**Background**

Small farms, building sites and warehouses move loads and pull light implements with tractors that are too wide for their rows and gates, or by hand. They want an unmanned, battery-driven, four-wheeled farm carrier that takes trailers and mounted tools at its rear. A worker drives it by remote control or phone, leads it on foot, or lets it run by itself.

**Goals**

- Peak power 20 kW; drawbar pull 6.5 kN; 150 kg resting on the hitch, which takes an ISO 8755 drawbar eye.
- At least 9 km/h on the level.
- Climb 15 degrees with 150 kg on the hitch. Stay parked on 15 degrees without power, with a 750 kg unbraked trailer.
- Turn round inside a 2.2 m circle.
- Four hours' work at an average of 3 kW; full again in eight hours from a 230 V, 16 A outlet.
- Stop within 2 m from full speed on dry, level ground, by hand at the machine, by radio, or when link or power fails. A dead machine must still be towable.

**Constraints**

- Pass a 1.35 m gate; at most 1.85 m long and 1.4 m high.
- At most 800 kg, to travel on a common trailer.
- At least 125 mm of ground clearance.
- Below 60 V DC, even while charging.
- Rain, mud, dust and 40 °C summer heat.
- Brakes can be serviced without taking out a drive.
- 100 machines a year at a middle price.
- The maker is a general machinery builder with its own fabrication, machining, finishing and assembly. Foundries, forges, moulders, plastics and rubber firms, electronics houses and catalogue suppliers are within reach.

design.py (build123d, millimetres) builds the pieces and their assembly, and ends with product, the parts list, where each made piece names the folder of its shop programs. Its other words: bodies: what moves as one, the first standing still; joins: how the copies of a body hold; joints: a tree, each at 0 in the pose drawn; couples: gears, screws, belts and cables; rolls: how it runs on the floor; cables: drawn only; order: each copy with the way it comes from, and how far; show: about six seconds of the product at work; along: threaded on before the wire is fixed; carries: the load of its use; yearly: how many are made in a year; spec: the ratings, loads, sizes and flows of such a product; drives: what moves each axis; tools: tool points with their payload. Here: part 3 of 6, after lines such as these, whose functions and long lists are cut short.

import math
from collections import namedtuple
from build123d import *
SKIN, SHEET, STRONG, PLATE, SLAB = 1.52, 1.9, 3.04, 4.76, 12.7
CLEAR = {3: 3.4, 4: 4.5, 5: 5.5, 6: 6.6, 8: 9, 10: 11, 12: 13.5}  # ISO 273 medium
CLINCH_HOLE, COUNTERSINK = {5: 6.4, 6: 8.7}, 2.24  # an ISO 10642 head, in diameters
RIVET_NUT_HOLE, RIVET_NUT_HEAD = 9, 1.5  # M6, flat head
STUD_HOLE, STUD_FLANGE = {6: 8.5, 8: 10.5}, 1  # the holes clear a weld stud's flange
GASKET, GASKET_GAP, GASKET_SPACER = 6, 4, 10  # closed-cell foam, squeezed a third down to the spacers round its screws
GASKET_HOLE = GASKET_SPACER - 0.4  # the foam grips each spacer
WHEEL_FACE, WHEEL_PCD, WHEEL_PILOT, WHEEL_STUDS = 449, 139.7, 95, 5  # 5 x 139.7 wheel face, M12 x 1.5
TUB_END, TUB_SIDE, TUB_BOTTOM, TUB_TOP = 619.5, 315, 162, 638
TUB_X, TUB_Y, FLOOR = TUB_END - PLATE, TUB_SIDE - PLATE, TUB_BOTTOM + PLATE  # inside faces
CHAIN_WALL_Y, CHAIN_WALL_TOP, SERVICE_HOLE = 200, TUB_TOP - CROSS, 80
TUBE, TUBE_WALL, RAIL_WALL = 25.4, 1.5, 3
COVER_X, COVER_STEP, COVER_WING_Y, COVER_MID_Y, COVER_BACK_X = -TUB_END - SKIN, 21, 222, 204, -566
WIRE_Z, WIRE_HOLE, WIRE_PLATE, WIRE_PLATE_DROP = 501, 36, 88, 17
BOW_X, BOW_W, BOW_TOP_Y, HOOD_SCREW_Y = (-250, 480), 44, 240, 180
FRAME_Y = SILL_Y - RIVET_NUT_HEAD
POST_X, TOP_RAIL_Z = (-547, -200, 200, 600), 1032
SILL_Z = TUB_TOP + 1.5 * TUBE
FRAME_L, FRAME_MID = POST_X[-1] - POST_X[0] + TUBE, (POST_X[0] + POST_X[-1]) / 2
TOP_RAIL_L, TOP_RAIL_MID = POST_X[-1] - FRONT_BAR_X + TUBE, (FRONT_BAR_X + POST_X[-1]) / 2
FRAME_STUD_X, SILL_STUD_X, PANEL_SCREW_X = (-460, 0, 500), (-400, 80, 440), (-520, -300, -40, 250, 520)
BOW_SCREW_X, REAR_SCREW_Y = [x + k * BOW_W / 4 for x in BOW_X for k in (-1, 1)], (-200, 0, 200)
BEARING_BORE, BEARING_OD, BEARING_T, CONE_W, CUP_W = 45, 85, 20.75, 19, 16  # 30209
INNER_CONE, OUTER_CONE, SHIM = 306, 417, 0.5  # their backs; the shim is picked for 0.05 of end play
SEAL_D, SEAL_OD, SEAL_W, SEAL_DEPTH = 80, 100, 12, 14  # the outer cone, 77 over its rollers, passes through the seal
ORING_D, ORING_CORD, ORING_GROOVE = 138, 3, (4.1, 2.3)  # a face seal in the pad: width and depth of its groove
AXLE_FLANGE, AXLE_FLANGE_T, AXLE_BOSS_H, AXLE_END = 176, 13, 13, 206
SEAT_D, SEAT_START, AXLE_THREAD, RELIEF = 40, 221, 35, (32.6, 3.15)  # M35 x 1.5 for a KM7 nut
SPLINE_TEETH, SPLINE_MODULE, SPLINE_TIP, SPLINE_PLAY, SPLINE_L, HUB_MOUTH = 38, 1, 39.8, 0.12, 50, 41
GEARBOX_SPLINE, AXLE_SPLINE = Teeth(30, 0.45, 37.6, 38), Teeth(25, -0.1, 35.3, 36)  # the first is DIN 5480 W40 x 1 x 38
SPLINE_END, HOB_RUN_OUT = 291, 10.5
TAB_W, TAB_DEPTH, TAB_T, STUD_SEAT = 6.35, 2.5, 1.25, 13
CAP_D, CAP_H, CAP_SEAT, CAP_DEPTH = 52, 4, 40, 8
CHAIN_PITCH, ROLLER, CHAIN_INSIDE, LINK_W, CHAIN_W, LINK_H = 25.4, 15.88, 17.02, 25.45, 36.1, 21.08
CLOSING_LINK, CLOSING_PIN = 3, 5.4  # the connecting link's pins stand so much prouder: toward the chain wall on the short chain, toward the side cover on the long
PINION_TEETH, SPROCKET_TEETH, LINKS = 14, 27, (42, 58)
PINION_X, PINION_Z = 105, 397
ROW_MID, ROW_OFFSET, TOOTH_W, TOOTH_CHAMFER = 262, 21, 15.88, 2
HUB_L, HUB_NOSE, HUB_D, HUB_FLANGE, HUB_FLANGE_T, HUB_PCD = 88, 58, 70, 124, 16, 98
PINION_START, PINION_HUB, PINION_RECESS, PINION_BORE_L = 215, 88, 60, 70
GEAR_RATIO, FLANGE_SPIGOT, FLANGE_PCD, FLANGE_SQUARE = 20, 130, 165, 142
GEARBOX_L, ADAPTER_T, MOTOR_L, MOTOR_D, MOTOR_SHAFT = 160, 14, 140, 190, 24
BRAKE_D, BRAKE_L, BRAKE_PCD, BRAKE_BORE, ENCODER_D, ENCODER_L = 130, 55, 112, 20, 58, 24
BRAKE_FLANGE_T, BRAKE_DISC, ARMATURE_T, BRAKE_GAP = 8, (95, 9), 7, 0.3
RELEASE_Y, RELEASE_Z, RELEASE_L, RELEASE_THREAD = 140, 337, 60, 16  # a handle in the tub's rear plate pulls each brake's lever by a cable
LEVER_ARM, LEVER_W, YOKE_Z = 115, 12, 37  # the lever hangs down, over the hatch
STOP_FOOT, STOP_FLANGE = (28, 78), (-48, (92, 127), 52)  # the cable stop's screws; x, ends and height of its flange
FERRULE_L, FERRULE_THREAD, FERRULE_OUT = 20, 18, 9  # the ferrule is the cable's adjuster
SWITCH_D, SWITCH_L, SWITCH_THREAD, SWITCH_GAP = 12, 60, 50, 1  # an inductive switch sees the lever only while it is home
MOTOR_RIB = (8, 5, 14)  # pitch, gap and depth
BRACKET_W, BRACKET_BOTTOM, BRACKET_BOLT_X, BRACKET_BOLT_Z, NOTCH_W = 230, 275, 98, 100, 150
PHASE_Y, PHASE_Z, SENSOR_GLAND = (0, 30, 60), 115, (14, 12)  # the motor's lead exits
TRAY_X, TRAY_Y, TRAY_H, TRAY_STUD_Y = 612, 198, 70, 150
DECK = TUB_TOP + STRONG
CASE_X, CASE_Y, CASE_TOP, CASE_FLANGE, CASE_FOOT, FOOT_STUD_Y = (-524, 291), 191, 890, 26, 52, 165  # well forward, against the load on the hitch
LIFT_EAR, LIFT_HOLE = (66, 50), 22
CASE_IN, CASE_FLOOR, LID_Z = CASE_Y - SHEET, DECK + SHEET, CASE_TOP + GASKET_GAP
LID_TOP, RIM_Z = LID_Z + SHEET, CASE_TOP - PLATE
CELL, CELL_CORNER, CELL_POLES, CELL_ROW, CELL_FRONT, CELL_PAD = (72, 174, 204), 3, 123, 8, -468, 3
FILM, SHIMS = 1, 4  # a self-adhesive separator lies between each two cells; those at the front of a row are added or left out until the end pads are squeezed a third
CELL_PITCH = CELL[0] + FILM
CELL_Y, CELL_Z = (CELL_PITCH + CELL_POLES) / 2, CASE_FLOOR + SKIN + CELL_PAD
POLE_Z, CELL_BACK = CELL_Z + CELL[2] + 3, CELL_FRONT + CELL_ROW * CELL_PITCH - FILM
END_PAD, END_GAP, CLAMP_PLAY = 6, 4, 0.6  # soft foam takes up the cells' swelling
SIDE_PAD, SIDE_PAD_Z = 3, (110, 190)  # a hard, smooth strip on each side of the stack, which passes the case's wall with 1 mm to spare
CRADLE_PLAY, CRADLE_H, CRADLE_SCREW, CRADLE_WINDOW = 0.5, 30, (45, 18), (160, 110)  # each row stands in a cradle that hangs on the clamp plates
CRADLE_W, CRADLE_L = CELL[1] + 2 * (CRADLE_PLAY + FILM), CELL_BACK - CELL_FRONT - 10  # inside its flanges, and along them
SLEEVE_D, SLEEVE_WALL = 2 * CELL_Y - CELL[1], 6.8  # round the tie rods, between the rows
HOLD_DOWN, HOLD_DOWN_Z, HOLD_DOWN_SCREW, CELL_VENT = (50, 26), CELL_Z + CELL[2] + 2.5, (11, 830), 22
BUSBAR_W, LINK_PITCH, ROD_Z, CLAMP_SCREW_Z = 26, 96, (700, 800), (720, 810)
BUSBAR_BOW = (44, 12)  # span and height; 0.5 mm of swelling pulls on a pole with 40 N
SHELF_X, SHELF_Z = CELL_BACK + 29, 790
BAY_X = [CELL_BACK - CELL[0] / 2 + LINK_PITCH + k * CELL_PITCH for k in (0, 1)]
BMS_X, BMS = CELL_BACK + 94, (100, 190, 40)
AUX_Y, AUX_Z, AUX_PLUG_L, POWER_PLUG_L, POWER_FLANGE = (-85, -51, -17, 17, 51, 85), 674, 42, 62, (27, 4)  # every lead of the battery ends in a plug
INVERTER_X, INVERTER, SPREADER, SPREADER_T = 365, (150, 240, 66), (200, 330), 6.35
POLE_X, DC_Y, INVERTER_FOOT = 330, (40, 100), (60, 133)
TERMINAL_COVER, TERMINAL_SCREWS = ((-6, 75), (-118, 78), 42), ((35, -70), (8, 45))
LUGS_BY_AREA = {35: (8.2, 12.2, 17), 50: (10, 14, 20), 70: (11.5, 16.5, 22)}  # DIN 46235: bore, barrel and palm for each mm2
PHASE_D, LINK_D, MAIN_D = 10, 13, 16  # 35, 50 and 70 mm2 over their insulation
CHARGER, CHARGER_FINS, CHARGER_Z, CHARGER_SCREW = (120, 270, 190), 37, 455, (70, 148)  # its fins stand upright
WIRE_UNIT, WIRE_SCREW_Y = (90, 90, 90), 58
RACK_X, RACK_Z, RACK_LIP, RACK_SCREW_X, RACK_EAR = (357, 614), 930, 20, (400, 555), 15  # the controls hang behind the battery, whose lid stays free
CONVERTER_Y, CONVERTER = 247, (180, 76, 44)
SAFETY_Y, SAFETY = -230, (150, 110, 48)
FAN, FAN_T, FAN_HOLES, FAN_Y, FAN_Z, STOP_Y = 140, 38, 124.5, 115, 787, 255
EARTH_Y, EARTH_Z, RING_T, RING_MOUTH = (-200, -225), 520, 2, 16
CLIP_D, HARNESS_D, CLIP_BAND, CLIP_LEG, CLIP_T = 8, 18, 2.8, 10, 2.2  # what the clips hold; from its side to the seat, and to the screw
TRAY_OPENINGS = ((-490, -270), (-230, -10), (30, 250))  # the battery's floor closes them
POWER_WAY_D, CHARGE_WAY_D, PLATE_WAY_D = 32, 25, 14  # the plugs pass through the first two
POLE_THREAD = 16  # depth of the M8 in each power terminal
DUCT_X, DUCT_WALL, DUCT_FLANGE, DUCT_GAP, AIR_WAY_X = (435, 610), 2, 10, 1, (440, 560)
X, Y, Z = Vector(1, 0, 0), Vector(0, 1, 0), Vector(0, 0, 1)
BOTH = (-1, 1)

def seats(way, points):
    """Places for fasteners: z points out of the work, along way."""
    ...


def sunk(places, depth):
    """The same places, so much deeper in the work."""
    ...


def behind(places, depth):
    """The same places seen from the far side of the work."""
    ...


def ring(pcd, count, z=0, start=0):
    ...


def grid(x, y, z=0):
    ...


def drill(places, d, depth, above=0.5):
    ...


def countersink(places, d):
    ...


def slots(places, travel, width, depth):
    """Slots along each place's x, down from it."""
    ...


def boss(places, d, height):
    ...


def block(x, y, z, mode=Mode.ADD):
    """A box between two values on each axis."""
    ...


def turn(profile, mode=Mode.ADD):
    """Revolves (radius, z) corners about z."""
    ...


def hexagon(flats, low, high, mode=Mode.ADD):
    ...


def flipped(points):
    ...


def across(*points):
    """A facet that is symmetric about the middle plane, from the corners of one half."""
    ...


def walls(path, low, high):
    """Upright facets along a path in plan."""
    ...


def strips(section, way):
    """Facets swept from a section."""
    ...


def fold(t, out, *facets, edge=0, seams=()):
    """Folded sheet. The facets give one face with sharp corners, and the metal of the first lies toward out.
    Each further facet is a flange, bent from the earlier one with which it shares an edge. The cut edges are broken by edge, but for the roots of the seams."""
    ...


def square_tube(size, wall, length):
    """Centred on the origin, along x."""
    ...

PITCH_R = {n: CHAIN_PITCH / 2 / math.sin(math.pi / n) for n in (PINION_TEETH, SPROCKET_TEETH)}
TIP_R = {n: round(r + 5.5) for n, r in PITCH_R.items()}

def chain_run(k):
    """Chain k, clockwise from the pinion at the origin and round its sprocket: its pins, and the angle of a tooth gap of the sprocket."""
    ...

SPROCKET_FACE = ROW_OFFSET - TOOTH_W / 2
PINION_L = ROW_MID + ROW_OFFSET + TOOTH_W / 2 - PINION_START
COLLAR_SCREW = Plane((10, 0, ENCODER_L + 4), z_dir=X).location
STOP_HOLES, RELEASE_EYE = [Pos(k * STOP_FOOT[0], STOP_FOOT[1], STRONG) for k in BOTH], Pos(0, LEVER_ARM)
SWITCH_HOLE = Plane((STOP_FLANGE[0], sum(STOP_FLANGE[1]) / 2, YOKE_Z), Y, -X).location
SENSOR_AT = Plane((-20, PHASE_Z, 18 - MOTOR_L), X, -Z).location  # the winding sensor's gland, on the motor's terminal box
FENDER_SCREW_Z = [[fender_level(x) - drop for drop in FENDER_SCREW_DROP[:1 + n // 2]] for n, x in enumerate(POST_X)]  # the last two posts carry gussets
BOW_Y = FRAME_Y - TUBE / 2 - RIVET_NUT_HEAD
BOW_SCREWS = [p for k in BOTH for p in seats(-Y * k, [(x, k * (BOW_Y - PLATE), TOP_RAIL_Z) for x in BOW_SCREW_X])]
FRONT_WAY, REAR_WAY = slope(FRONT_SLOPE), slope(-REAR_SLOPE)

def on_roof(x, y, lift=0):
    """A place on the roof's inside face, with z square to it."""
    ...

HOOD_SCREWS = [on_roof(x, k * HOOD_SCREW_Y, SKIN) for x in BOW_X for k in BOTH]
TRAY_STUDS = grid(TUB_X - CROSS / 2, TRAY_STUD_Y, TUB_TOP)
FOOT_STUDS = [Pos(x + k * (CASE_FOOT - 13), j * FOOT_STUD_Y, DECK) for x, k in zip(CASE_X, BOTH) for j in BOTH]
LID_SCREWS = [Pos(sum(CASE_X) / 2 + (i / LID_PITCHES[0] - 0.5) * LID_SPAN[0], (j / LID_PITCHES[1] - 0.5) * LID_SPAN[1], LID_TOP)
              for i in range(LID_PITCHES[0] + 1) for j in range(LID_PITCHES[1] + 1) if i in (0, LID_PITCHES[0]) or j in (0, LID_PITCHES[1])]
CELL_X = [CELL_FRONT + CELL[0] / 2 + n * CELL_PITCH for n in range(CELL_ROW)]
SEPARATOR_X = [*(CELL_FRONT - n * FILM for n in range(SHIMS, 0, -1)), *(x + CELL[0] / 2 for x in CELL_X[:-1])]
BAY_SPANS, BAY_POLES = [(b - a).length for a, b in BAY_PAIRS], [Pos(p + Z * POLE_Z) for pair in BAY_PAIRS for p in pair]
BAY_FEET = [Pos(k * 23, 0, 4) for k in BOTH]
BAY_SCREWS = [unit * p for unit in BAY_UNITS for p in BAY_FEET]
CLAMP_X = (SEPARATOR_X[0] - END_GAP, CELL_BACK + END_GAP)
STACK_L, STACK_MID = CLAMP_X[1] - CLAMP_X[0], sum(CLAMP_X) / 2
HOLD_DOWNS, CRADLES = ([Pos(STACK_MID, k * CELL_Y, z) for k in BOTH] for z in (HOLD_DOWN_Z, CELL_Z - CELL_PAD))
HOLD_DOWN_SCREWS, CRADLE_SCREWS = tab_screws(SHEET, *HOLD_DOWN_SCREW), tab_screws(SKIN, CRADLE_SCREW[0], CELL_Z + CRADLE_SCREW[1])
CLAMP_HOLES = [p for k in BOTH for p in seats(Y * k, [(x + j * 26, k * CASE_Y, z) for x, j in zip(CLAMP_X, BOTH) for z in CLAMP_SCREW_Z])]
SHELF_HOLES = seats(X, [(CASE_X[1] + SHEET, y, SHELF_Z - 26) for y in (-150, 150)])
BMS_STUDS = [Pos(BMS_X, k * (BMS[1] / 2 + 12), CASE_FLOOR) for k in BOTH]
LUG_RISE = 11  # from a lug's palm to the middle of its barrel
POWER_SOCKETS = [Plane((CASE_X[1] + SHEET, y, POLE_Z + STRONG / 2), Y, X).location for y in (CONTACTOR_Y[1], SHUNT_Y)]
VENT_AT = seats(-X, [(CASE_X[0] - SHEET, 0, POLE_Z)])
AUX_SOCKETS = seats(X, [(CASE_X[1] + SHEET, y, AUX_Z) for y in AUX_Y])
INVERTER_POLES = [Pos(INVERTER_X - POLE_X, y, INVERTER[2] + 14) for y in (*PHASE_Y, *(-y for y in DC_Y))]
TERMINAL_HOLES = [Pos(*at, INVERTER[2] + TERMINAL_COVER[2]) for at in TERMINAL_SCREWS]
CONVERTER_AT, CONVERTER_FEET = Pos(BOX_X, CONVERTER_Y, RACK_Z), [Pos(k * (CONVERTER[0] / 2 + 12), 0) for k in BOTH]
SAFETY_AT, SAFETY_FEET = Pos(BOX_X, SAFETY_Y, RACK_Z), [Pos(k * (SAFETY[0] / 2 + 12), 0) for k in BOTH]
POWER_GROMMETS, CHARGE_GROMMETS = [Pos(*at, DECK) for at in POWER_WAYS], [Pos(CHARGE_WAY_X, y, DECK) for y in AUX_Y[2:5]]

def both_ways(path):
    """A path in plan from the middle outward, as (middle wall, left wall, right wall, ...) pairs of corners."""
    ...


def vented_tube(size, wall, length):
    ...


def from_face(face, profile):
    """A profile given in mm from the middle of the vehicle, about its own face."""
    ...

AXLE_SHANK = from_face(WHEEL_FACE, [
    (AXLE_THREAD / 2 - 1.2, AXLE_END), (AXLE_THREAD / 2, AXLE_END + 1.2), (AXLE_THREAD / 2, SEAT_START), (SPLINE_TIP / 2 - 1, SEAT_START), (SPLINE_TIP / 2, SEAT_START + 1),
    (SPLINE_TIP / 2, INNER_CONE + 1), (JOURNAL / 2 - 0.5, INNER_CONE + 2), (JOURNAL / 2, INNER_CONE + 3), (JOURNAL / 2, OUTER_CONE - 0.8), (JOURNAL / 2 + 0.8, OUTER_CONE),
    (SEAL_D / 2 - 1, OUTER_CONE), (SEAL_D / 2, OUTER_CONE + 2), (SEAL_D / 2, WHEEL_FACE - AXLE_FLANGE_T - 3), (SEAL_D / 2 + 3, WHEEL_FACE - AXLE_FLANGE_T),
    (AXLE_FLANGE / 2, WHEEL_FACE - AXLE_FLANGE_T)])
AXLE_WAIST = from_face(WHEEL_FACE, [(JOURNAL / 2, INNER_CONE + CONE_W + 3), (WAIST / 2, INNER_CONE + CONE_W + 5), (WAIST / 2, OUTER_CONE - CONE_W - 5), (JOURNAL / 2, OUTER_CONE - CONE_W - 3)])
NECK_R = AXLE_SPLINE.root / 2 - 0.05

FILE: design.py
AXLE_NECK = from_face(WHEEL_FACE, [(SPLINE_TIP / 2, SPLINE_END - 5), (NECK_R, SPLINE_END), (NECK_R, SPLINE_END + HOB_RUN_OUT), (SPLINE_TIP / 2, INNER_CONE)])  # the hob runs out here
AXLE_HEAD = [(AXLE_FLANGE / 2, -1), (AXLE_FLANGE / 2 - 1, 0), (WHEEL_PILOT / 2 - 0.1, 0), (WHEEL_PILOT / 2 - 0.1, AXLE_BOSS_H - 1.5), (WHEEL_PILOT / 2 - 1.6, AXLE_BOSS_H)]
AXLE_RECESS = [(CAP_SEAT / 2 + 0.5, AXLE_BOSS_H), (CAP_SEAT / 2, AXLE_BOSS_H - 0.5), (CAP_SEAT / 2, AXLE_BOSS_H - CAP_DEPTH), (0, AXLE_BOSS_H - CAP_DEPTH)]
HUB_END = ROW_MID - HUB_L / 2
SPLINE_END_Z, TAB_END_Z = SPLINE_END - WHEEL_FACE, SEAT_START - 3.5 - WHEEL_FACE


def splined(teeth, root, tip, play=0):
    """The outline of an involute spline between two diameters, its teeth thinned by play, with a tooth on +x."""
    angle, pitch_r = math.radians(teeth.angle), SPLINE_TEETH * SPLINE_MODULE / 2
    thick = SPLINE_MODULE * (math.pi / 2 + 2 * teeth.shift * math.tan(angle)) - play

    def on_flank(r):
        there = math.acos(pitch_r * math.cos(angle) / r)
        return Vector(r, 0).rotate(Axis.Z, math.degrees(thick / 2 / pitch_r + math.tan(angle) - angle - math.tan(there) + there))

    upper = [on_flank(d / 2) for d in (tip, (tip + root) / 2, root)]
    lower = flipped(upper[::-1])
    arcs = [lower, (lower[-1], Vector(tip / 2, 0), upper[0]), upper,
            (upper[-1], Vector(root / 2, 0).rotate(Axis.Z, 180 / SPLINE_TEETH), lower[0].rotate(Axis.Z, 360 / SPLINE_TEETH))]
    return Face(Wire([Edge.make_three_point_arc(*(p.rotate(Axis.Z, 360 * k / SPLINE_TEETH) for p in arc)) for k in range(SPLINE_TEETH) for arc in arcs]))


def cut_gaps(teeth, reach, low, high):
    """Takes away what lies round the outline teeth, out to the radius reach."""
    with BuildSketch(Plane.XY.offset(low), mode=Mode.PRIVATE) as gaps:
        Circle(reach)
        add(teeth, mode=Mode.SUBTRACT)
    extrude(gaps.sketch, amount=high - low, dir=Z, mode=Mode.SUBTRACT)


def shaft_spline(teeth, low, high):
    cut_gaps(splined(teeth, teeth.root, SEAT_D, SPLINE_PLAY), SEAT_D / 2 + 1, low, high)


def broach_outline(teeth):
    return splined(teeth, teeth.bore - 0.4, SEAT_D + 0.1)


def hub_spline(teeth, low, high):
    extrude(broach_outline(teeth).moved(Pos(0, 0, low)), amount=high - low, dir=Z, mode=Mode.SUBTRACT)


def make_stub_axle():
    end, start = AXLE_END - WHEEL_FACE, SEAT_START - WHEEL_FACE
    with BuildPart() as axle:
        turn([(0, end), *AXLE_SHANK[:5], *AXLE_NECK, *AXLE_SHANK[5:8], *AXLE_WAIST, *AXLE_SHANK[8:], *AXLE_HEAD, *AXLE_RECESS])
        turn([(RELIEF[0] / 2, start - RELIEF[1]), (SEAT_D, start - RELIEF[1]), (SEAT_D, start), (RELIEF[0] / 2, start)], Mode.SUBTRACT)
        shaft_spline(AXLE_SPLINE, start - 1, SPLINE_END_Z)
        slots([Plane((-AXLE_THREAD / 2, 0, TAB_END_Z - 10), Z, -X).location], 20, TAB_W, TAB_DEPTH)
        drill(ring(WHEEL_PCD, WHEEL_STUDS), STUD_SEAT, AXLE_FLANGE_T + 1)
    return axle.part

def tube_profile(bore, outside, low, high, edge=0.5):
    a, b = bore / 2, outside / 2
    return [(a + edge, low), (b - edge, low), (b, low + edge), (b, high - edge), (b - edge, high), (a + edge, high), (a, high - edge), (a, low + edge)]


def turned(profile):
    with BuildPart() as part:
        turn(profile)
    return part.part


SPACER_PROFILE = tube_profile(BEARING_BORE + 0.2, 54, 0, OUTER_CONE - INNER_CONE - 2 * CONE_W - SHIM)
CAP_PROFILE = [(0, 1 - CAP_DEPTH), (CAP_SEAT / 2 - 0.5, 1 - CAP_DEPTH), (CAP_SEAT / 2 + 0.045, 2 - CAP_DEPTH), (CAP_SEAT / 2 + 0.045, 0), (CAP_D / 2, 0),
               (CAP_D / 2, CAP_H - 1), (CAP_D / 2 - 1, CAP_H), (0, CAP_H)]
HUB_PROFILE = [(HUB_MOUTH / 2 + 0.8, -HUB_L / 2), (HUB_NOSE / 2 - 1, -HUB_L / 2), (HUB_NOSE / 2, 1 - HUB_L / 2), (HUB_NOSE / 2, SPROCKET_FACE - HUB_FLANGE_T - 4),
               (HUB_NOSE / 2 + 4, SPROCKET_FACE - HUB_FLANGE_T), (HUB_FLANGE / 2, SPROCKET_FACE - HUB_FLANGE_T), (HUB_FLANGE / 2, SPROCKET_FACE),
               (HUB_D / 2 - 0.02, SPROCKET_FACE), (HUB_D / 2 - 0.02, SPROCKET_FACE + TOOTH_W), (HUB_NOSE / 2, SPROCKET_FACE + TOOTH_W + 6),
               (HUB_NOSE / 2, HUB_L / 2 - 1), (HUB_NOSE / 2 - 1, HUB_L / 2), (HUB_MOUTH / 2 + 0.8, HUB_L / 2), (HUB_MOUTH / 2, HUB_L / 2 - 0.8),
               (HUB_MOUTH / 2, SPLINE_L / 2), (AXLE_SPLINE.bore / 2, SPLINE_L / 2 - 1.5), (AXLE_SPLINE.bore / 2, 1.5 - SPLINE_L / 2), (HUB_MOUTH / 2, -SPLINE_L / 2),
               (HUB_MOUTH / 2, 0.8 - HUB_L / 2)]


def make_bearing_spacer():
    return turned(SPACER_PROFILE)


def make_hub_cap():
    return turned(CAP_PROFILE)


def make_sprocket_hub():
    with BuildPart() as hub:
        turn(HUB_PROFILE)
        hub_spline(AXLE_SPLINE, -HUB_L, HUB_L)
        drill(ring(HUB_PCD, 6, SPROCKET_FACE, 30), 10, HUB_FLANGE_T + 1)  # M10
    return hub.part


def toothed(teeth):
    """ISO 606 sprocket outline, with a gap on +x."""
    seat, flank, pitch_r, tip_r = 0.505 * ROLLER + 0.1, 0.12 * ROLLER * (teeth + 2), PITCH_R[teeth], TIP_R[teeth]
    way = Vector(-1, 0).rotate(Axis.Z, 45 / teeth - 70)
    end, centre = Vector(pitch_r, 0) + way * seat, Vector(pitch_r, 0) + way * (seat + flank)
    swing = math.atan2(centre.Y, centre.X) - math.acos((centre.length ** 2 + tip_r ** 2 - flank ** 2) / (2 * centre.length * tip_r))
    tip = Vector(tip_r, 0).rotate(Axis.Z, math.degrees(swing))
    middle = centre + ((end + tip) / 2 - centre).normalized() * flank
    low_end, low_middle, low_tip = flipped([end, middle, tip])
    arcs = [(low_tip, low_middle, low_end), (low_end, Vector(pitch_r - seat, 0), end), (end, middle, tip),
            (tip, Vector(tip_r, 0).rotate(Axis.Z, 180 / teeth), low_tip.rotate(Axis.Z, 360 / teeth))]
    return Face(Wire([Edge.make_three_point_arc(*(p.rotate(Axis.Z, 360 * k / teeth) for p in arc)) for k in range(teeth) for arc in arcs]))


def tooth_row(teeth, middle):
    """The blank's outline over one row of teeth, chamfered to lead the chain on."""
    r, half = TIP_R[teeth], TOOTH_W / 2
    return [(r - TOOTH_CHAMFER, middle - half), (r, middle - half + TOOTH_CHAMFER), (r, middle + half - TOOTH_CHAMFER), (r - TOOTH_CHAMFER, middle + half)]


def cut_teeth(teeth, low, high):
    cut_gaps(toothed(teeth), TIP_R[teeth] + 2, low, high)


SPROCKET_WINDOW, SPROCKET_WINDOWS = 36, ring(134, 6, TOOTH_W)


def make_axle_sprocket():
    with BuildPart() as sprocket:
        turn([(HUB_D / 2 + 1, 0), *tooth_row(SPROCKET_TEETH, TOOTH_W / 2), (HUB_D / 2, TOOTH_W), (HUB_D / 2, 1)])
        cut_teeth(SPROCKET_TEETH, -1, TOOTH_W + 1)
        drill(ring(HUB_PCD, 6, TOOTH_W, 30), CLEAR[10], TOOTH_W)
        drill(SPROCKET_WINDOWS, SPROCKET_WINDOW, TOOTH_W)
    return sprocket.part


PINION_ROWS = [ROW_MID + k * ROW_OFFSET - PINION_START for k in BOTH]
PINION_OUTSIDE = [(PINION_HUB / 2 - 1, 0), (PINION_HUB / 2, 1), (PINION_HUB / 2, PINION_ROWS[0] - TOOTH_W / 2), *tooth_row(PINION_TEETH, PINION_ROWS[0]),
                  (PINION_HUB / 2, PINION_ROWS[0] + TOOTH_W / 2), (PINION_HUB / 2, PINION_ROWS[1] - TOOTH_W / 2), *tooth_row(PINION_TEETH, PINION_ROWS[1])]
PINION_INSIDE = [(PINION_RECESS / 2, PINION_L), (PINION_RECESS / 2, PINION_BORE_L), (GEARBOX_SPLINE.bore / 2, PINION_BORE_L), (GEARBOX_SPLINE.bore / 2, 1.5), (HUB_MOUTH / 2, 0)]


def make_pinion():
    with BuildPart() as pinion:
        turn(PINION_OUTSIDE + PINION_INSIDE)
        cut_teeth(PINION_TEETH, -1, PINION_L + 1)
        hub_spline(GEARBOX_SPLINE, -1, PINION_L)
    return pinion.part


def washer(bore, outside, t):
    return turned([(bore / 2, 0), (outside / 2, 0), (outside / 2, t), (bore / 2, t)])


def make_end_washer():
    return washer(CLEAR[12], PINION_RECESS - 4, PLATE)


def make_drive_bracket():
    top, bottom = CHAIN_WALL_TOP - PINION_Z, BRACKET_BOTTOM - PINION_Z
    with BuildPart() as bracket:
        with BuildSketch() as shape:
            Polygon((-BRACKET_W / 2, bottom), (BRACKET_W / 2, bottom), (BRACKET_W / 2, BRACKET_BOLT_Z + 25), (NOTCH_W / 2 + 15, top),
                    (-NOTCH_W / 2 - 15, top), (-BRACKET_W / 2, BRACKET_BOLT_Z + 25), align=None)
            fillet(shape.vertices(), 8)
        extrude(amount=SLAB)
        turn([(0, 0), (FLANGE_SPIGOT / 2 + 1, 0), (FLANGE_SPIGOT / 2, 1), (FLANGE_SPIGOT / 2, SLAB), (0, SLAB)], Mode.SUBTRACT)
        drill(ring(FLANGE_PCD, 4, SLAB, 45), CLEAR[10], SLAB)
        countersink(ring(FLANGE_PCD, 4, SLAB, 45), 10)  # the short chain runs over these heads
        drill(grid(BRACKET_BOLT_X, BRACKET_BOLT_Z, SLAB), 12, SLAB)  # M12
    return bracket.part


def make_cable_stop():
    """On the motor's tail, under the brake. The sheath of the release cable bears on it, and its flange holds the release switch."""
    (x, y), (side, (near, far), height) = STOP_FOOT, STOP_FLANGE
    base = [(side, near), (-x - 12, near), (-x - 12, y - 10), (-x + 8, y - 10), (-x + 14, y - 4), (x - 14, y - 4), (x - 8, y - 10), (x + 12, y - 10), (x + 12, near), (12, far), (side, far)]
    with BuildPart() as stop:
        add(fold(STRONG, Z, [(*corner, 0) for corner in base], *walls([(side, near), (side, far)], 0, height)))
        drill(STOP_HOLES, CLEAR[6], STRONG)
        drill(sunk([RELEASE_EYE], -STRONG), 6, STRONG)  # M6
        drill([SWITCH_HOLE], SWITCH_D + 0.5, STRONG)
    return stop.part


# ---------------------------------------------------------------- bought drive parts

RACE, ROLLER_LEAN, RACE_APEX, ROLLER_AT, ROLLERS = 14.9, 13.05, -129.4, 143.8, 19  # 30209


def make_bearing_cup():
    r = [0.04 + (z - RACE_APEX) * math.tan(math.radians(RACE)) for z in (0, CUP_W)]
    return turned([(r[0], 0), (BEARING_OD / 2 - 1.5, 0), (BEARING_OD / 2, 1.5), (BEARING_OD / 2, CUP_W), (r[1], CUP_W)])


def make_bearing_cone():
    taper, front, back = math.tan(math.radians(RACE - ROLLER_LEAN)), BEARING_T - CONE_W, BEARING_T
    low, high = 4.2, 17.1
    r = [0.3 + (z - RACE_APEX) * math.tan(math.radians(2 * ROLLER_LEAN - RACE)) for z in (low, high)]
    with BuildPart() as cone:
        turn([(BEARING_BORE / 2, front), (r[0] + 1, front), (r[0] + 1, low), (r[0], low), (r[1], high), (r[1] + 3.3, high), (r[1] + 3.3, back),
              (BEARING_BORE / 2 + 1.5, back), (BEARING_BORE / 2, back - 1.5)])
        with Locations(*(Rot(0, 0, 360 * k / ROLLERS) * Pos(0, 0, RACE_APEX) * Rot(0, ROLLER_LEAN, 0) * Pos(0, 0, ROLLER_AT) for k in range(ROLLERS))):
            Cone((ROLLER_AT - 5.5) * taper, (ROLLER_AT + 5.5) * taper, 11)
    return cone.part


def make_axle_seal():
    """Its lips run on its own sleeve, inside its case; both are one solid here"""
    a, b = SEAL_D / 2, SEAL_OD / 2
    return turned([(b, 0), (b, SEAL_W), (a + 0.5, SEAL_W), (a, SEAL_W - 1), (a, 1), (a + 0.5, 0), (a + 2, 0), (a + 2, SEAL_W - 4), (b - 2, SEAL_W - 4), (b - 2, 0)])


def make_o_ring():
    with BuildPart() as o_ring:
        Torus(ORING_D / 2 + ORING_CORD / 2, ORING_CORD / 2)
    return o_ring.part


def make_lock_nut():
    with BuildPart() as nut:
        turn([(AXLE_THREAD / 2, 0), (22, 0), (26, 2), (26, 8), (AXLE_THREAD / 2, 8)])
        with Locations(*ring(52, 4, 4, 45)):
            Box(4, 5, 10, mode=Mode.SUBTRACT)
    return nut.part


def make_tab_washer():
    with BuildPart() as tab:
        with BuildSketch():
            Circle(23)
            with PolarLocations(25, 13):
                Rectangle(7, 5)
            Circle(AXLE_THREAD / 2 + 0.1, mode=Mode.SUBTRACT)
            with Locations((0.6 - AXLE_THREAD / 2, 0)):
                Rectangle(3.4, 6)
        extrude(amount=TAB_T)
    return tab.part


def make_wheel_stud():
    knurl = STUD_SEAT / 2 + 0.02  # the knurl is 0.25 over its hole and cuts its own way in
    return turned([(0, 4), (9, 4), (9, 0), (knurl, 0), (knurl, -10), (6, -11), (6, -31), (5, -32), (0, -32)])


def make_wheel_nut():
    with BuildPart() as nut:
        hexagon(19, 3, 13)
        turn([(0, 0), (11, 0), (11, 3), (9, 3), (9, 17), (6, 21), (0, 22)])
        drill(behind([Location()], 0), 12, 17)
    return nut.part


def make_chain(k):
    """Round the pinion at the origin, centred on z = 0."""
    pins = chain_run(k)[0]
    links = [Location((a + b) / 2, (0, 0, math.degrees(math.atan2(b.Y - a.Y, b.X - a.X)))) for a, b in zip(pins, pins[1:] + pins[:1])]
    ends = [Pos(j * CHAIN_PITCH / 2, 0) for j in BOTH]
    with BuildPart() as inner:
        with BuildSketch():
            SlotCenterToCenter(CHAIN_PITCH, LINK_H)
        extrude(amount=LINK_W / 2, both=True)
        Box(3 * CHAIN_PITCH, 2 * LINK_H, CHAIN_INSIDE, mode=Mode.SUBTRACT)
        boss(sunk(ends, CHAIN_INSIDE / 2), ROLLER, CHAIN_INSIDE)
    with BuildPart() as outer:
        with BuildSketch(Plane.XY.offset(LINK_W / 2)):
            SlotCenterToCenter(CHAIN_PITCH, LINK_H)
        extrude(amount=3.2)
        boss(sunk(ends, -LINK_W / 2), 8.28, (CHAIN_W - LINK_W) / 2)
    with BuildPart() as closing:
        add(outer.part)
        with BuildSketch(Plane.XY.offset(CHAIN_W / 2)):
            SlotCenterToCenter(CHAIN_PITCH, 15)  # the spring clip
        extrude(amount=1.6)
        boss(sunk(ends, -CHAIN_W / 2), 8.28, CLOSING_PIN)
    plates = [(closing if (n, side) == (CLOSING_LINK, k) else outer).part.solid().moved(links[n] * Rot(180 * (1 - side), 0, 0)) for n in range(1, len(links), 2) for side in (0, 1)]
    return Part(Compound([*(inner.part.solid().moved(p) for p in links[::2]), *plates]).wrapped)


def square_flange(z, angle):
    with BuildSketch(Plane.XY.offset(z), mode=Mode.PRIVATE) as flange:
        Rectangle(FLANGE_SQUARE, FLANGE_SQUARE, rotation=angle)
        Circle(MOTOR_D / 2, mode=Mode.INTERSECT)
    extrude(flange.sketch, amount=ADAPTER_T, dir=Z)


def make_gearbox_housing():
    """It is bedded on its bracket, and the bracket on the chain wall, in flange sealant, which has no piece here"""
    spigot = FLANGE_SPIGOT / 2
    with BuildPart() as housing:
        turn([(0, -GEARBOX_L), (70, -GEARBOX_L), (70, 0), (spigot - 0.02, 0), (spigot - 0.02, 9), (spigot - 1, 10), (0, 10)])
        square_flange(-ADAPTER_T, 0)
        square_flange(-GEARBOX_L, 45)
        turn([(0, -GEARBOX_L), (spigot, -GEARBOX_L), (spigot, 5 - GEARBOX_L), (25.02, 5 - GEARBOX_L), (25.02, -118), (56, -118), (56, -25), (27.52, -25), (27.52, 10), (0, 10)], Mode.SUBTRACT)
        drill(ring(FLANGE_PCD, 4, 0, 45), 10, ADAPTER_T)
        drill(ring(FLANGE_PCD, 4, ADAPTER_T - GEARBOX_L), CLEAR[10], ADAPTER_T)
    return housing.part


SHOULDER_Z = PINION_START - CHAIN_WALL_Y
SHAFT_END_Z = SHOULDER_Z + PINION_BORE_L - 1


def make_gearbox_output():
    with BuildPart() as carrier:
        turn([(0, -70), (54, -70), (54, -25.1), (27.5, -25.1), (27.5, SHOULDER_Z), (SPLINE_TIP / 2, SHOULDER_Z), (SPLINE_TIP / 2, SHAFT_END_Z - 1),
              (SPLINE_TIP / 2 - 1, SHAFT_END_Z), (0, SHAFT_END_Z)])
        shaft_spline(GEARBOX_SPLINE, SHOULDER_Z, SHAFT_END_Z + 1)
        drill([Pos(0, 0, SHAFT_END_Z)], 12, 30)
    return carrier.part


def make_gearbox_input():
    with BuildPart() as sun:
        turn([(MOTOR_SHAFT / 2, 6 - GEARBOX_L), (25, 6 - GEARBOX_L), (25, -117.9), (30, -117.9), (30, -110), (14, -110), (14, -70.2), (0, -70.2), (0, -116), (MOTOR_SHAFT / 2, -116)])
        block((0, 15.3), (-4, 4), (-GEARBOX_L, -116), Mode.SUBTRACT)
    return sun.part


MOTOR_TAIL_HOLES = [tail * p for tail in behind([Location()], MOTOR_L) for p in ring(BRAKE_PCD, 3, 0, 90) + sunk(STOP_HOLES, STRONG)]


def make_motor_stator():
    r, spigot = MOTOR_D / 2, FLANGE_SPIGOT / 2 - 0.02
    pitch, gap, depth = MOTOR_RIB
    ribs = [corner for z in range(22 - MOTOR_L, -24, pitch) for corner in ((r, z), (r - depth, z), (r - depth, z + gap), (r, z + gap))]
    with BuildPart() as stator:
        turn([(15.02, -MOTOR_L), (r, -MOTOR_L), *ribs, (r, 0), (spigot, 0), (spigot, 3), (spigot - 1, 4), (15.02, 4), (15.02, -22), (55, -22), (55, 22 - MOTOR_L), (15.02, 22 - MOTOR_L)])
        block((-40, 40), (70, PHASE_Z + 20), (18 - MOTOR_L, -18))  # terminal box
        boss(seats(-X, [(-40, PHASE_Z, GEARBOX_L - CHAIN_WALL_Y - y) for y in PHASE_Y]), 22, 14)
        boss([SENSOR_AT], *SENSOR_GLAND)
        drill(ring(FLANGE_PCD, 4), 10, 19)
        drill(MOTOR_TAIL_HOLES, 6, 14)
    return stator.part


def make_motor_rotor():
    tail, stub, end = -MOTOR_L - 1, -MOTOR_L - 32, -MOTOR_L - BRAKE_L - ENCODER_L - 8
    shaft, brake = MOTOR_SHAFT / 2 - 0.01, BRAKE_BORE / 2 - 0.01
    with BuildPart() as rotor:
        turn([(0, end), (6, end), (6, stub), (brake, stub), (brake, tail + 1), (15, tail + 1), (15, 22.1 - MOTOR_L), (54.3, 22.1 - MOTOR_L), (54.3, -22.1), (15, -22.1),
              (15, 5), (shaft, 5), (shaft, 42), (0, 42)])
        block((0, 15), (-4, 4), (8, 40))  # the keys come fitted
        block((0, 12.5), (-3, 3), (tail - 22, tail))
    return rotor.part


ARMATURE_Z = BRAKE_FLANGE_T + BRAKE_DISC[1]
MAGNET_Z = ARMATURE_Z + ARMATURE_T + BRAKE_GAP


def make_brake_flange():
    """The steel face on which the disc's inner lining runs."""
    with BuildPart() as flange:
        turn(tube_profile(50, BRAKE_D, 0, BRAKE_FLANGE_T))
        drill(ring(BRAKE_PCD, 3, BRAKE_FLANGE_T, 90), CLEAR[6], BRAKE_FLANGE_T)
    return flange.part


def make_brake_magnet():
    with BuildPart() as magnet:
        turn(tube_profile(43, BRAKE_D, MAGNET_Z, BRAKE_L, 1))
        boss(ring(BRAKE_PCD, 3, BRAKE_FLANGE_T, 90), 11, MAGNET_Z)
        drill(ring(BRAKE_PCD, 3, BRAKE_L, 90), CLEAR[6], BRAKE_L)
        drill(ring(ENCODER_D + 14, 2, BRAKE_L), 4, 9)
    return magnet.part


def make_brake_armature():
    with BuildPart() as plate:
        turn(tube_profile(43, BRAKE_D - 1, ARMATURE_Z, ARMATURE_Z + ARMATURE_T))
        drill(ring(BRAKE_PCD, 3, MAGNET_Z, 90), 11.4, ARMATURE_T + 1)
    return plate.part


def make_brake_disc():
    r = BRAKE_DISC[0] / 2
    with BuildPart() as disc:
        turn([(BRAKE_BORE / 2, 0), (21, 0), (21, BRAKE_FLANGE_T), (r, BRAKE_FLANGE_T), (r, ARMATURE_Z), (21, ARMATURE_Z), (21, 25), (BRAKE_BORE / 2, 25)])
        block((0, 12.8), (-3, 3), (-1, 26), Mode.SUBTRACT)
    return disc.part


def make_brake_ring():
    return turned(tube_profile(BRAKE_D, BRAKE_D + 4, 2, MAGNET_Z + 6))


def make_brake_lever():
    """A yoke on two pivots, which draws the armature off the disc. The wire is hooked into the slot at its end."""
    r = BRAKE_D / 2
    with BuildPart() as lever:
        turn(tube_profile(BRAKE_D + 6, BRAKE_D + 12, YOKE_Z - 5, YOKE_Z + 5))
        block((-BRAKE_D, BRAKE_D), (-BRAKE_D, -8), (0, BRAKE_L), Mode.SUBTRACT)
        for k in BOTH:
            boss(seats(X * k, [(k * r, 0, YOKE_Z)]), 8, 4)
        block((-LEVER_W / 2, LEVER_W / 2), (r + 4, LEVER_ARM + 8), (YOKE_Z - 3, YOKE_Z + 3))
        slots([RELEASE_EYE * Pos(0, 5, YOKE_Z + 3) * Rot(0, 0, 90)], 10, 2.5, 6)
    return lever.part


def make_release_ferrule():
    with BuildPart() as ferrule:
        hexagon(10, 0, FERRULE_L)
        boss([Pos(0, 0, -FERRULE_THREAD)], 6, FERRULE_THREAD)
        drill([Pos(0, 0, FERRULE_L)], 2.5, FERRULE_L + FERRULE_THREAD)
    return ferrule.part


def make_release_handle():
    """Pulled and turned a quarter, it stays out. The cable goes in through its hole, ferrule first, and its bush is screwed home behind it."""
    r = RELEASE_THREAD / 2
    with BuildPart() as handle:
        turn([(0, -RELEASE_L), (6, -RELEASE_L), (6, -14), (r, -14), (r, 0), (4, 0), (4, 30), (0, 30)])
        hexagon(22, 0, 6)
        boss(seats(Y, [(0, -24, 30)]), 12, 48)
    return handle.part


def make_release_switch():
    """Its sensing face is z = 0."""
    r = SWITCH_D / 2
    return turned([(0, 0), (r - 0.5, 0), (r, 0.5), (r, SWITCH_THREAD), (r - 1, SWITCH_THREAD), (r - 1, SWITCH_L), (0, SWITCH_L)])


def make_encoder_body():
    with BuildPart() as body:
        turn([(10.02, 0), (ENCODER_D / 2, 0), (ENCODER_D / 2, ENCODER_L), (10.02, ENCODER_L), (10.02, 14), (22, 14), (22, 10), (10.02, 10)])
        for k in BOTH:
            block((k * 25, k * (ENCODER_D / 2 + 13)), (-7, 7), (0, 2))
        drill(ring(ENCODER_D + 14, 2, 2), CLEAR[4], 2)
    return body.part


def make_encoder_hub():
    with BuildPart() as hub:
        turn([(6, 1), (10, 1), (10, 10.1), (21, 10.1), (21, 13.9), (10, 13.9), (10, ENCODER_L + 8), (6, ENCODER_L + 8)])
        drill([COLLAR_SCREW], 4, 6)
    return hub.part


# ---------------------------------------------------------------- upper frame

POST_L = TOP_RAIL_Z - SILL_Z - TUBE
POST_MID = (TOP_RAIL_Z + SILL_Z) / 2


def make_sill_tube():
    with BuildPart() as tube:
        add(square_tube(TUBE, RAIL_WALL, FRAME_L))
        drill([Pos(x - FRAME_MID, 0, TUBE / 2) for x in FRAME_STUD_X], STUD_HOLE[6], TUBE + 1)
        drill(seats(Y, [(x - FRAME_MID, TUBE / 2, 0) for x in SILL_STUD_X]), STUD_HOLE[6], TUBE + 1)
    return tube.part


def tube_with_nuts(length, along, behind_at=()):
    """A frame tube with holes for rivet nuts in the wall toward -y, and at behind_at in the other."""
    with BuildPart() as tube:
        add(square_tube(TUBE, TUBE_WALL, length))
        drill(seats(-Y, [(x, -TUBE / 2, 0) for x in along]) + seats(Y, [(x, TUBE / 2, 0) for x in behind_at]), RIVET_NUT_HOLE, 3)
    return tube.part


def make_top_rail():
    return tube_with_nuts(TOP_RAIL_L, [x - TOP_RAIL_MID for x in PANEL_SCREW_X], [x - TOP_RAIL_MID for x in (*BOW_SCREW_X, *RACK_SCREW_X)])


def post(n):
    return tube_with_nuts(POST_L, [z - POST_MID for z in FENDER_SCREW_Z[n]])


def make_front_bar():
    return vented_tube(TUBE, TUBE_WALL, 2 * FRAME_Y - TUBE)


def make_rear_bar():
    return tube_with_nuts(2 * FRAME_Y - TUBE, REAR_SCREW_Y)


def make_front_post():
    return post(0)


def make_second_post():
    return post(1)


def make_third_post():
    return post(2)


def make_rear_post():
    return post(3)


def make_front_bow():
    return bow(0)


def make_rear_bow():
    return bow(1)


def bow(n):
    """Carries the roof; its legs are screwed inside the top rails, and it comes off to let the battery out."""
    top = on_roof(BOW_X[n] - BOW_W / 2, 0).position
    half = [(top.X, -BOW_Y, TOP_RAIL_Z - 14), (top.X, -BOW_Y, top.Z - 42), (top.X, -BOW_TOP_Y, top.Z)]
    facets = strips(across(*half), REAR_WAY * BOW_W)
    with BuildPart() as strip:
        add(fold(PLATE, -Z, *(facets[k] for k in (2, 1, 3, 0, 4))))
        drill(HOOD_SCREWS[2 * n:2 * n + 2], CLINCH_HOLE[6], 8)
        drill(BOW_SCREWS, CLEAR[6], PLATE)
    return strip.part


# ---------------------------------------------------------------- battery

def make_tray():
    section = [(-TRAY_X, -TRAY_Y, TUB_TOP + TRAY_H), (-TRAY_X, -TRAY_Y, TUB_TOP), (-TRAY_X, TRAY_Y, TUB_TOP), (-TRAY_X, TRAY_Y, TUB_TOP + TRAY_H)]
    left, floor, right = strips(section, X * 2 * TRAY_X)
    with BuildPart() as tray:
        add(fold(STRONG, Z, floor, left, right))
        with BuildSketch(Plane.XY.offset(TUB_TOP)):
            for a, b in TRAY_OPENINGS:
                with Locations(((a + b) / 2, 0)):
                    RectangleRounded(b - a, 280, 20)
            with Locations(*((sum(AIR_WAY_X) / 2, k * FAN_Y) for k in BOTH)):
                RectangleRounded(AIR_WAY_X[1] - AIR_WAY_X[0], FAN - 10, 8)
        extrude(amount=STRONG, mode=Mode.SUBTRACT)
        drill(POWER_GROMMETS, POWER_WAY_D, 4)
        drill(CHARGE_GROMMETS, CHARGE_WAY_D, 4)
        drill(TRAY_STUDS, STUD_HOLE[8], 1, 4)
    return tray.part


def make_battery_case():
    left, floor, right = strips(across((CASE_X[0], -CASE_Y, RIM_Z), (CASE_X[0], -CASE_Y, DECK)), X * (CASE_X[1] - CASE_X[0]))
    with BuildPart() as case:
        add(fold(SHEET, Z, floor, left, right))
        drill(CLAMP_HOLES, CLEAR[5], 3)
    return case.part


def case_end(k):
    x = CASE_X[k > 0]
    foot, wall = strips([(x + k * CASE_FOOT, -CASE_Y, DECK), (x, -CASE_Y, DECK), (x, -CASE_Y, RIM_Z)], Y * 2 * CASE_Y)
    add(fold(SHEET, X * k, wall, foot))
    reach, height = LIFT_EAR
    with BuildSketch(Plane.YZ.offset(x), mode=Mode.PRIVATE) as ears:  # a hoist's four hooks go into these
        with Locations((0, RIM_Z - height / 2)):
            RectangleRounded(2 * (CASE_Y + reach), height, 18)
            with GridLocations(2 * (CASE_Y + reach) - height + 6, 0, 2, 1):
                Circle(LIFT_HOLE / 2, mode=Mode.SUBTRACT)
    extrude(ears.sketch, amount=SHEET, dir=X * k)
    drill(FOOT_STUDS, STUD_HOLE[8], 1, 3)


def make_case_front():
    with BuildPart() as end:
        case_end(-1)
        drill(VENT_AT, 25.3, 3)
    return end.part


def make_case_back():
    with BuildPart() as end:
        case_end(1)
        drill(POWER_SOCKETS, 25.3, 3)
        drill(AUX_SOCKETS, 16.3, 3)
        drill(SHELF_HOLES, CLEAR[5], 3)
    return end.part


def lid_blank(top, t, hole, ring_only=True):
    with BuildSketch(Plane.XY.offset(top), mode=Mode.PRIVATE) as blank:
        with Locations((sum(CASE_X) / 2, 0)):
            RectangleRounded(CASE_X[1] - CASE_X[0] + 2 * CASE_FLANGE, 2 * (CASE_Y + CASE_FLANGE), 10)
            if ring_only:
                RectangleRounded(CASE_X[1] - CASE_X[0], 2 * CASE_IN, 1, mode=Mode.SUBTRACT)
    extrude(blank.sketch, amount=-t, dir=Z)
    drill(LID_SCREWS, hole, SHEET + GASKET_GAP + PLATE + 1)


def make_case_rim():
    with BuildPart() as rim:
        lid_blank(CASE_TOP, PLATE, 5)  # M5
    return rim.part


def make_lid_gasket():
    with BuildPart() as gasket:
        lid_blank(LID_Z, GASKET, GASKET_HOLE)
    return gasket.part


def make_battery_lid():
    with BuildPart() as lid:
        lid_blank(LID_TOP, SHEET, CLEAR[5], ring_only=False)
    return lid.part


def make_cell_cradle():
    """A channel under a row of cells, which carries it while the stack is hoisted; the top of its floor is z = 0."""
    end, (y, z) = STACK_L / 2 + PLATE, CRADLE_SCREW
    web = across((-end, -CRADLE_W / 2, 0), (end, -CRADLE_W / 2, 0))
    tabs = [across((k * end, -y - 12, 0), (k * end, -y - 12, CELL_PAD + z + 10)) for k in BOTH]
    flanges = [walls([(-CRADLE_L / 2, k * CRADLE_W / 2), (CRADLE_L / 2, k * CRADLE_W / 2)], 0, CRADLE_H)[0] for k in BOTH]
    with BuildPart() as cradle:
        add(fold(SKIN, -Z, web, *tabs, *flanges))
        with BuildSketch():
            with GridLocations(CRADLE_L / 3, 0, 3, 1):
                RectangleRounded(*CRADLE_WINDOW, 12)
        extrude(amount=-SKIN, mode=Mode.SUBTRACT)
        drill([CRADLES[0].inverse() * p for p in CRADLE_SCREWS], CLEAR[5], SKIN)
    return cradle.part


def make_cradle_liner():
    """Keeps the cradle's flange, on which its back y = 0 lies, off the cells."""
    with BuildPart() as liner:
        block((-CRADLE_L / 2, CRADLE_L / 2), (-FILM, 0), (2, CRADLE_H + 4))
    return liner.part


def make_cell_pad():
    with BuildPart() as pad:
        block((SEPARATOR_X[0] - STACK_MID, CELL_BACK - STACK_MID), (-CELL[1] / 2, CELL[1] / 2), (0, CELL_PAD))
    return pad.part


def make_end_pad():
    """Its back, on the clamp plate, is x = 0."""
    with BuildPart() as pad:
        block((-END_PAD, 0), (16 - CASE_IN, CASE_IN - 16), (CELL_Z + 4, CELL_Z + CELL[2] - 4))
        drill(seats(X, [(0, 0, z) for z in ROD_Z]), 14, END_PAD)
    return pad.part


def make_clamp_plate():
    """Its face toward the cells is x = 0."""
    path = ((0, CASE_IN - CLAMP_PLAY), (42, CASE_IN - CLAMP_PLAY))
    with BuildPart() as plate:
        add(fold(PLATE, X, *(walls(pair, CELL_Z + 4, CELL_Z + CELL[2] - 4)[0] for pair in both_ways(path))))
        drill(seats(X, [(PLATE, 0, z) for z in ROD_Z]), CLEAR[8], 6)
        drill([Pos(-CLAMP_X[1], 0) * p for p in CLAMP_HOLES + HOLD_DOWN_SCREWS[4:] + CRADLE_SCREWS[4:]], 5, 8)  # M5
    return plate.part


def make_separator():
    with BuildPart() as separator:
        with BuildSketch():
            RectangleRounded(*CELL[1:], CELL_CORNER)
        extrude(amount=FILM)
    return separator.part


def make_side_pad():
    """Its back, which is stuck to a middle cell, is y = 0."""
    half = (CELL_BACK - CELL_FRONT) / 2 - CELL_CORNER
    with BuildPart() as pad:
        block((-half, half), (-SIDE_PAD, 0), SIDE_PAD_Z)
    return pad.part


SLEEVE_L = STACK_L - 2 * END_PAD - 1


def make_rod_sleeve():
    return washer(SLEEVE_D - 2 * SLEEVE_WALL, SLEEVE_D, SLEEVE_L)


CELL_VENTS = [Pos(x - STACK_MID, 0, SHEET) for x in CELL_X]

def make_hold_down():
    """A channel along a row of cells, open over their vents; its underside is z = 0. The stack is hoisted by the holes in its flanges, and stands on its cradles."""
    (width, height), end = HOLD_DOWN, STACK_L / 2 + PLATE
    web = across((-end, -width / 2, 0), (end, -width / 2, 0))
    tabs = [across((k * end, 6 - width / 2, 0), (k * end, 6 - width / 2, HOLD_DOWN_SCREW[1] - 10 - HOLD_DOWN_Z)) for k in BOTH]
    flanges = [walls([(10 - end, k * width / 2), (end - 10, k * width / 2)], 0, height)[0] for k in BOTH]
    with BuildPart() as bar:
        add(fold(SHEET, Z, web, *tabs, *flanges))
        drill(CELL_VENTS, CELL_VENT, SHEET)
        drill([HOLD_DOWNS[0].inverse() * p for p in HOLD_DOWN_SCREWS], CLEAR[5], SHEET)
        drill(seats(Y, [(k * (end - 70), width / 2, height - 9) for k in BOTH]), 8, width)
    return bar.part


def make_hold_down_pad():
    with BuildPart() as pad:
        block((CELL_FRONT - STACK_MID, CELL_BACK - STACK_MID), (5 - HOLD_DOWN[0] / 2, HOLD_DOWN[0] / 2 - 5), (-CELL_PAD, 0))
        drill(CELL_VENTS, CELL_VENT, SHEET + CELL_PAD)
    return pad.part


def make_lid_liner():
    with BuildPart() as liner:
        block((CASE_X[0] + 2, CASE_X[1] - 2), (2 - CASE_IN, CASE_IN - 2), (LID_Z - FILM, LID_Z))
    return liner.part


def make_power_socket():
    """Its flange lies on the case from z = 0 on; the tongue is screwed to a pole inside."""
    (bolt, t), reach = POWER_FLANGE, CASE_X[1] + SHEET - BAY_X[1]
    with BuildPart() as socket:
        with BuildSketch():
            SlotCenterToCenter(2 * bolt, 20)
            Circle(18)
        extrude(amount=t)
        turn([(0, -8), (12.4, -8), (12.4, 0), (12.5, 0), (12.5, 21), (11.5, 22), (0, 22)])
        block((-11, 11), (-STRONG / 2, STRONG / 2), (-reach - 11, 0))
        drill(seats(Y, [(0, STRONG / 2, -reach)]), 8.4, STRONG)
        drill([Pos(k * bolt, 0, t) for k in BOTH], STUD_HOLE[6], t)
    return socket.part


def make_pack_socket():
    with BuildPart() as socket:
        hexagon(20, 0, 4)
        turn([(0, -8), (8, -8), (8, 15), (7, 16), (0, 16)])
    return socket.part


def make_plug(d, depth, length, cord):
    """Screwed over a socket's nose of the diameter d, down to its flange at z = 4; its contacts and its key are left off"""
    r, nose = d / 2 + 3, 4 + depth
    return turned([(d / 2, 4), (r, 4), (r, nose + 2), (r - 2, nose + 4), (r - 2, length - 10), (cord / 2 + 1.5, length), (0, length), (0, nose + 0.5), (d / 2, nose + 0.5)])


def make_cell():
    poles = [Pos(0, k * CELL_POLES / 2, CELL[2]) for k in BOTH]
    with BuildPart() as cell:
        with BuildSketch():
            RectangleRounded(*CELL[:2], CELL_CORNER)
        extrude(amount=CELL[2])
        boss(poles, 18, 3)
        boss(poles, 6, 15)
        boss(poles[:1], 26, 1)  # the plus pole's collar
    return cell.part


def busbar(pitch):
    """Ten copper leaves, welded solid at the ends and loose in the bow; they are one solid here"""
    (span, height), end = BUSBAR_BOW, (pitch + BUSBAR_W) / 2
    with BuildPart() as bar:
        with BuildSketch(Plane.XZ):
            with BuildLine():
                FilletPolyline((-end, 0), (-span / 2, 0), (-span / 6, height), (span / 6, height), (span / 2, 0), (end, 0), radius=6)
                offset(amount=STRONG, side=Side.LEFT)
            make_face()
        extrude(amount=BUSBAR_W / 2, both=True)
        drill([Pos(k * pitch / 2, 0, STRONG) for k in BOTH], 8.5, STRONG)
    return bar.part


def make_busbar():
    return busbar(CELL_PITCH)


def make_pack_link():
    return busbar(LINK_PITCH)


def make_power_shelf():
    y = 8 - CASE_IN
    with BuildPart() as shelf:
        add(fold(STRONG, -Z, *strips([(SHELF_X, y, SHELF_Z), (CASE_X[1], y, SHELF_Z), (CASE_X[1], y, SHELF_Z - 42)], Y * -2 * y)))
        drill(BAY_SCREWS + SHELF_HOLES, CLINCH_HOLE[5], 8)
    return shelf.part


def make_bay_unit(n):
    """Fuse, shunt and contactor: each a block with two M8 terminals on top and two feet."""
    span, height = BAY_SPANS[n], POLE_Z - SHELF_Z
    poles = [Pos(0, k * span / 2) for k in BOTH]
    with BuildPart() as unit:
        block((-16, 16), (-span / 2 - 17, span / 2 + 17), (0, height - (28 if n < 2 else 6)))
        block((-29, 29), (-8, 8), (0, 4))
        boss(poles, 22, height)
        drill(BAY_FEET, CLEAR[5], 4)
        if n == 0:
            boss(seats(Y, [(0, -span / 2, height - 16)]), 26, span)  # the fuse's cartridge
        if n == 1:
            block((-9, 9), (-span / 2, span / 2), (height - 12, height - 6))  # the shunt's blades
        drill(sunk(poles, -height), 8, POLE_THREAD + 2)
    return unit.part


def finned_box(size, fins, ears, hole, ear_t):
    """A cased unit standing on z = 0, with cooling fins along x and a foot under each of ears."""
    length, width, height = size
    with BuildPart() as unit:
        with BuildSketch():
            RectangleRounded(length, width, 5)
        extrude(amount=height)
        if fins:
            with Locations((0, 0, height)):
                with GridLocations(0, 10, 1, int(width / 10) - 2):
                    Box(length - 24, 6, 2 * fins, mode=Mode.SUBTRACT)
        for ear in ears:
            x, y = ear.position.X, ear.position.Y
            along_x = abs(x) > length / 2
            block((x / 2, x + math.copysign(hole + 2, x)) if along_x else (x - 11, x + 11),
                  (y - 11, y + 11) if along_x else (y / 2, y + math.copysign(hole + 2, y)), (0, ear_t))
            drill([Pos(x, y, ear_t)], hole, ear_t)
    return unit.part


def make_battery_manager():
    return finned_box(BMS, 6, [Pos(0, p.position.Y) for p in BMS_STUDS], STUD_HOLE[6], 3)


# ---------------------------------------------------------------- electrics

def make_spreader():
    with BuildPart() as plate:
        with BuildSketch():
            RectangleRounded(*SPREADER, 10)
        extrude(amount=-SPREADER_T)
        drill(grid(*INVERTER_FOOT), CLEAR[5], SPREADER_T)
    return plate.part


SIGNAL_Y, SIGNAL_H = 100, 16


def make_inverter():
    with BuildPart() as inverter:
        add(finned_box(INVERTER, 0, grid(*INVERTER_FOOT), CLEAR[5], 9))
        boss(sunk(INVERTER_POLES, 14), 22, 14)
        drill(INVERTER_POLES, 8, POLE_THREAD + 2)
        drill(sunk(TERMINAL_HOLES, TERMINAL_COVER[2]), 5, 12)
        block((-50, 50), (SIGNAL_Y - 11, SIGNAL_Y + 11), (INVERTER[2], INVERTER[2] + SIGNAL_H))  # keyed signal sockets
    return inverter.part


def make_terminal_cover(feeds):
    """Its split seals close round the cables; with feeds, also round the two from the battery."""
    (front, back), (left, right), height = TERMINAL_COVER
    low, level = INVERTER[2], INVERTER_POLES[0].position.Z + LUG_RISE
    with BuildPart() as cover:
        block((front, back), (left, right), (low, low + height))
        fillet(cover.edges().filter_by(Axis.Z), 4)
        block((front + 3, back - 3), (left + 3, right - 3), (low, low + height - 3), Mode.SUBTRACT)
        boss(sunk(TERMINAL_HOLES, height), 11, height)
        drill(TERMINAL_HOLES, CLEAR[5], height)
        drill(seats(X, [(back, y, level) for y in PHASE_Y]), PHASE_D + 0.4, 3)
        drill(seats(X, [(back, -y, level) for y in DC_Y]), LINK_D + 0.4, 3)
        if feeds:
            drill(seats(-X, [(front, -y, level + STRONG) for y in DC_Y]), MAIN_D + 0.4, 3)
    return cover.part


LUG_MOUTH = 34  # from a pole to the end of its lug, where the cable's insulation starts


def make_lug(area):
    bore, barrel, palm = LUGS_BY_AREA[area]
    with BuildPart() as lug:
        block((-11, 16), (-palm / 2, palm / 2), (0, STRONG))
        block((12, 16), (-bore / 2, bore / 2), (0, LUG_RISE))
        boss(seats(X, [(14, 0, LUG_RISE)]), barrel, LUG_MOUTH - 14)
        drill(seats(X, [(LUG_MOUTH, 0, LUG_RISE)]), bore, 16)
        drill([Pos(0, 0, STRONG)], 8.4, STRONG)
    return lug.part


def make_ring_lug():
    with BuildPart() as lug:
        boss([Location()], 12.5, RING_T)
        block((0, 12), (-3.4, 3.4), (0, RING_T))
        boss(seats(X, [(11, 0, 3.45)]), 6.7, 9.75)
        drill(seats(X, [(20.75, 0, 3.45)]), 4.8, 9)
        drill([Pos(0, 0, RING_T)], 8.4, RING_T)
    return lug.part


def make_cable_clip(d):
    """The cable runs along y; band and rubber liner are one solid"""
    rise, screw = d / 2 + CLIP_BAND, d / 2 + CLIP_LEG
    with BuildPart() as clip:
        boss(seats(Y, [(0, -8.7, rise)]), d + 5.4, 17.4)
        boss(seats(Y, [(0, y, rise) for y in (-8.7, 5.5)]), d + 7.2, 3.2)
        block((0, screw + 7.5), (-7.5, 7.5), (0, CLIP_T))
        block((-d, d), (-9, 9), (-2, 0), Mode.SUBTRACT)
        drill(seats(Y, [(0, 9, rise)]), d, 18)
        drill([Pos(screw, 0, CLIP_T)], 6.4, CLIP_T)
    return clip.part


def make_charger():
    return finned_box(CHARGER[::-1], CHARGER_FINS, grid(*CHARGER_SCREW), CLEAR[5], 5)


def make_converter():
    return finned_box(CONVERTER, 5, CONVERTER_FEET, CLEAR[6], 3)


def make_safety_controller():
    return finned_box(SAFETY, 0, SAFETY_FEET, CLEAR[6], 3)


def make_wire_unit():
    nose = -TUB_X - COVER_X + COVER_STEP - 4
    with BuildPart() as unit:
        add(finned_box(WIRE_UNIT, 0, [Pos(k * WIRE_SCREW_Y, 0) for k in BOTH], CLEAR[5], 5))
        turn([(0, 0), (WIRE_HOLE / 2 - 0.5, 0), (WIRE_HOLE / 2 - 0.5, -nose), (13, -nose), (6, 12 - nose), (5, 4 - nose), (0, 2 - nose)])  # fairlead and the wire's end
    return unit.part
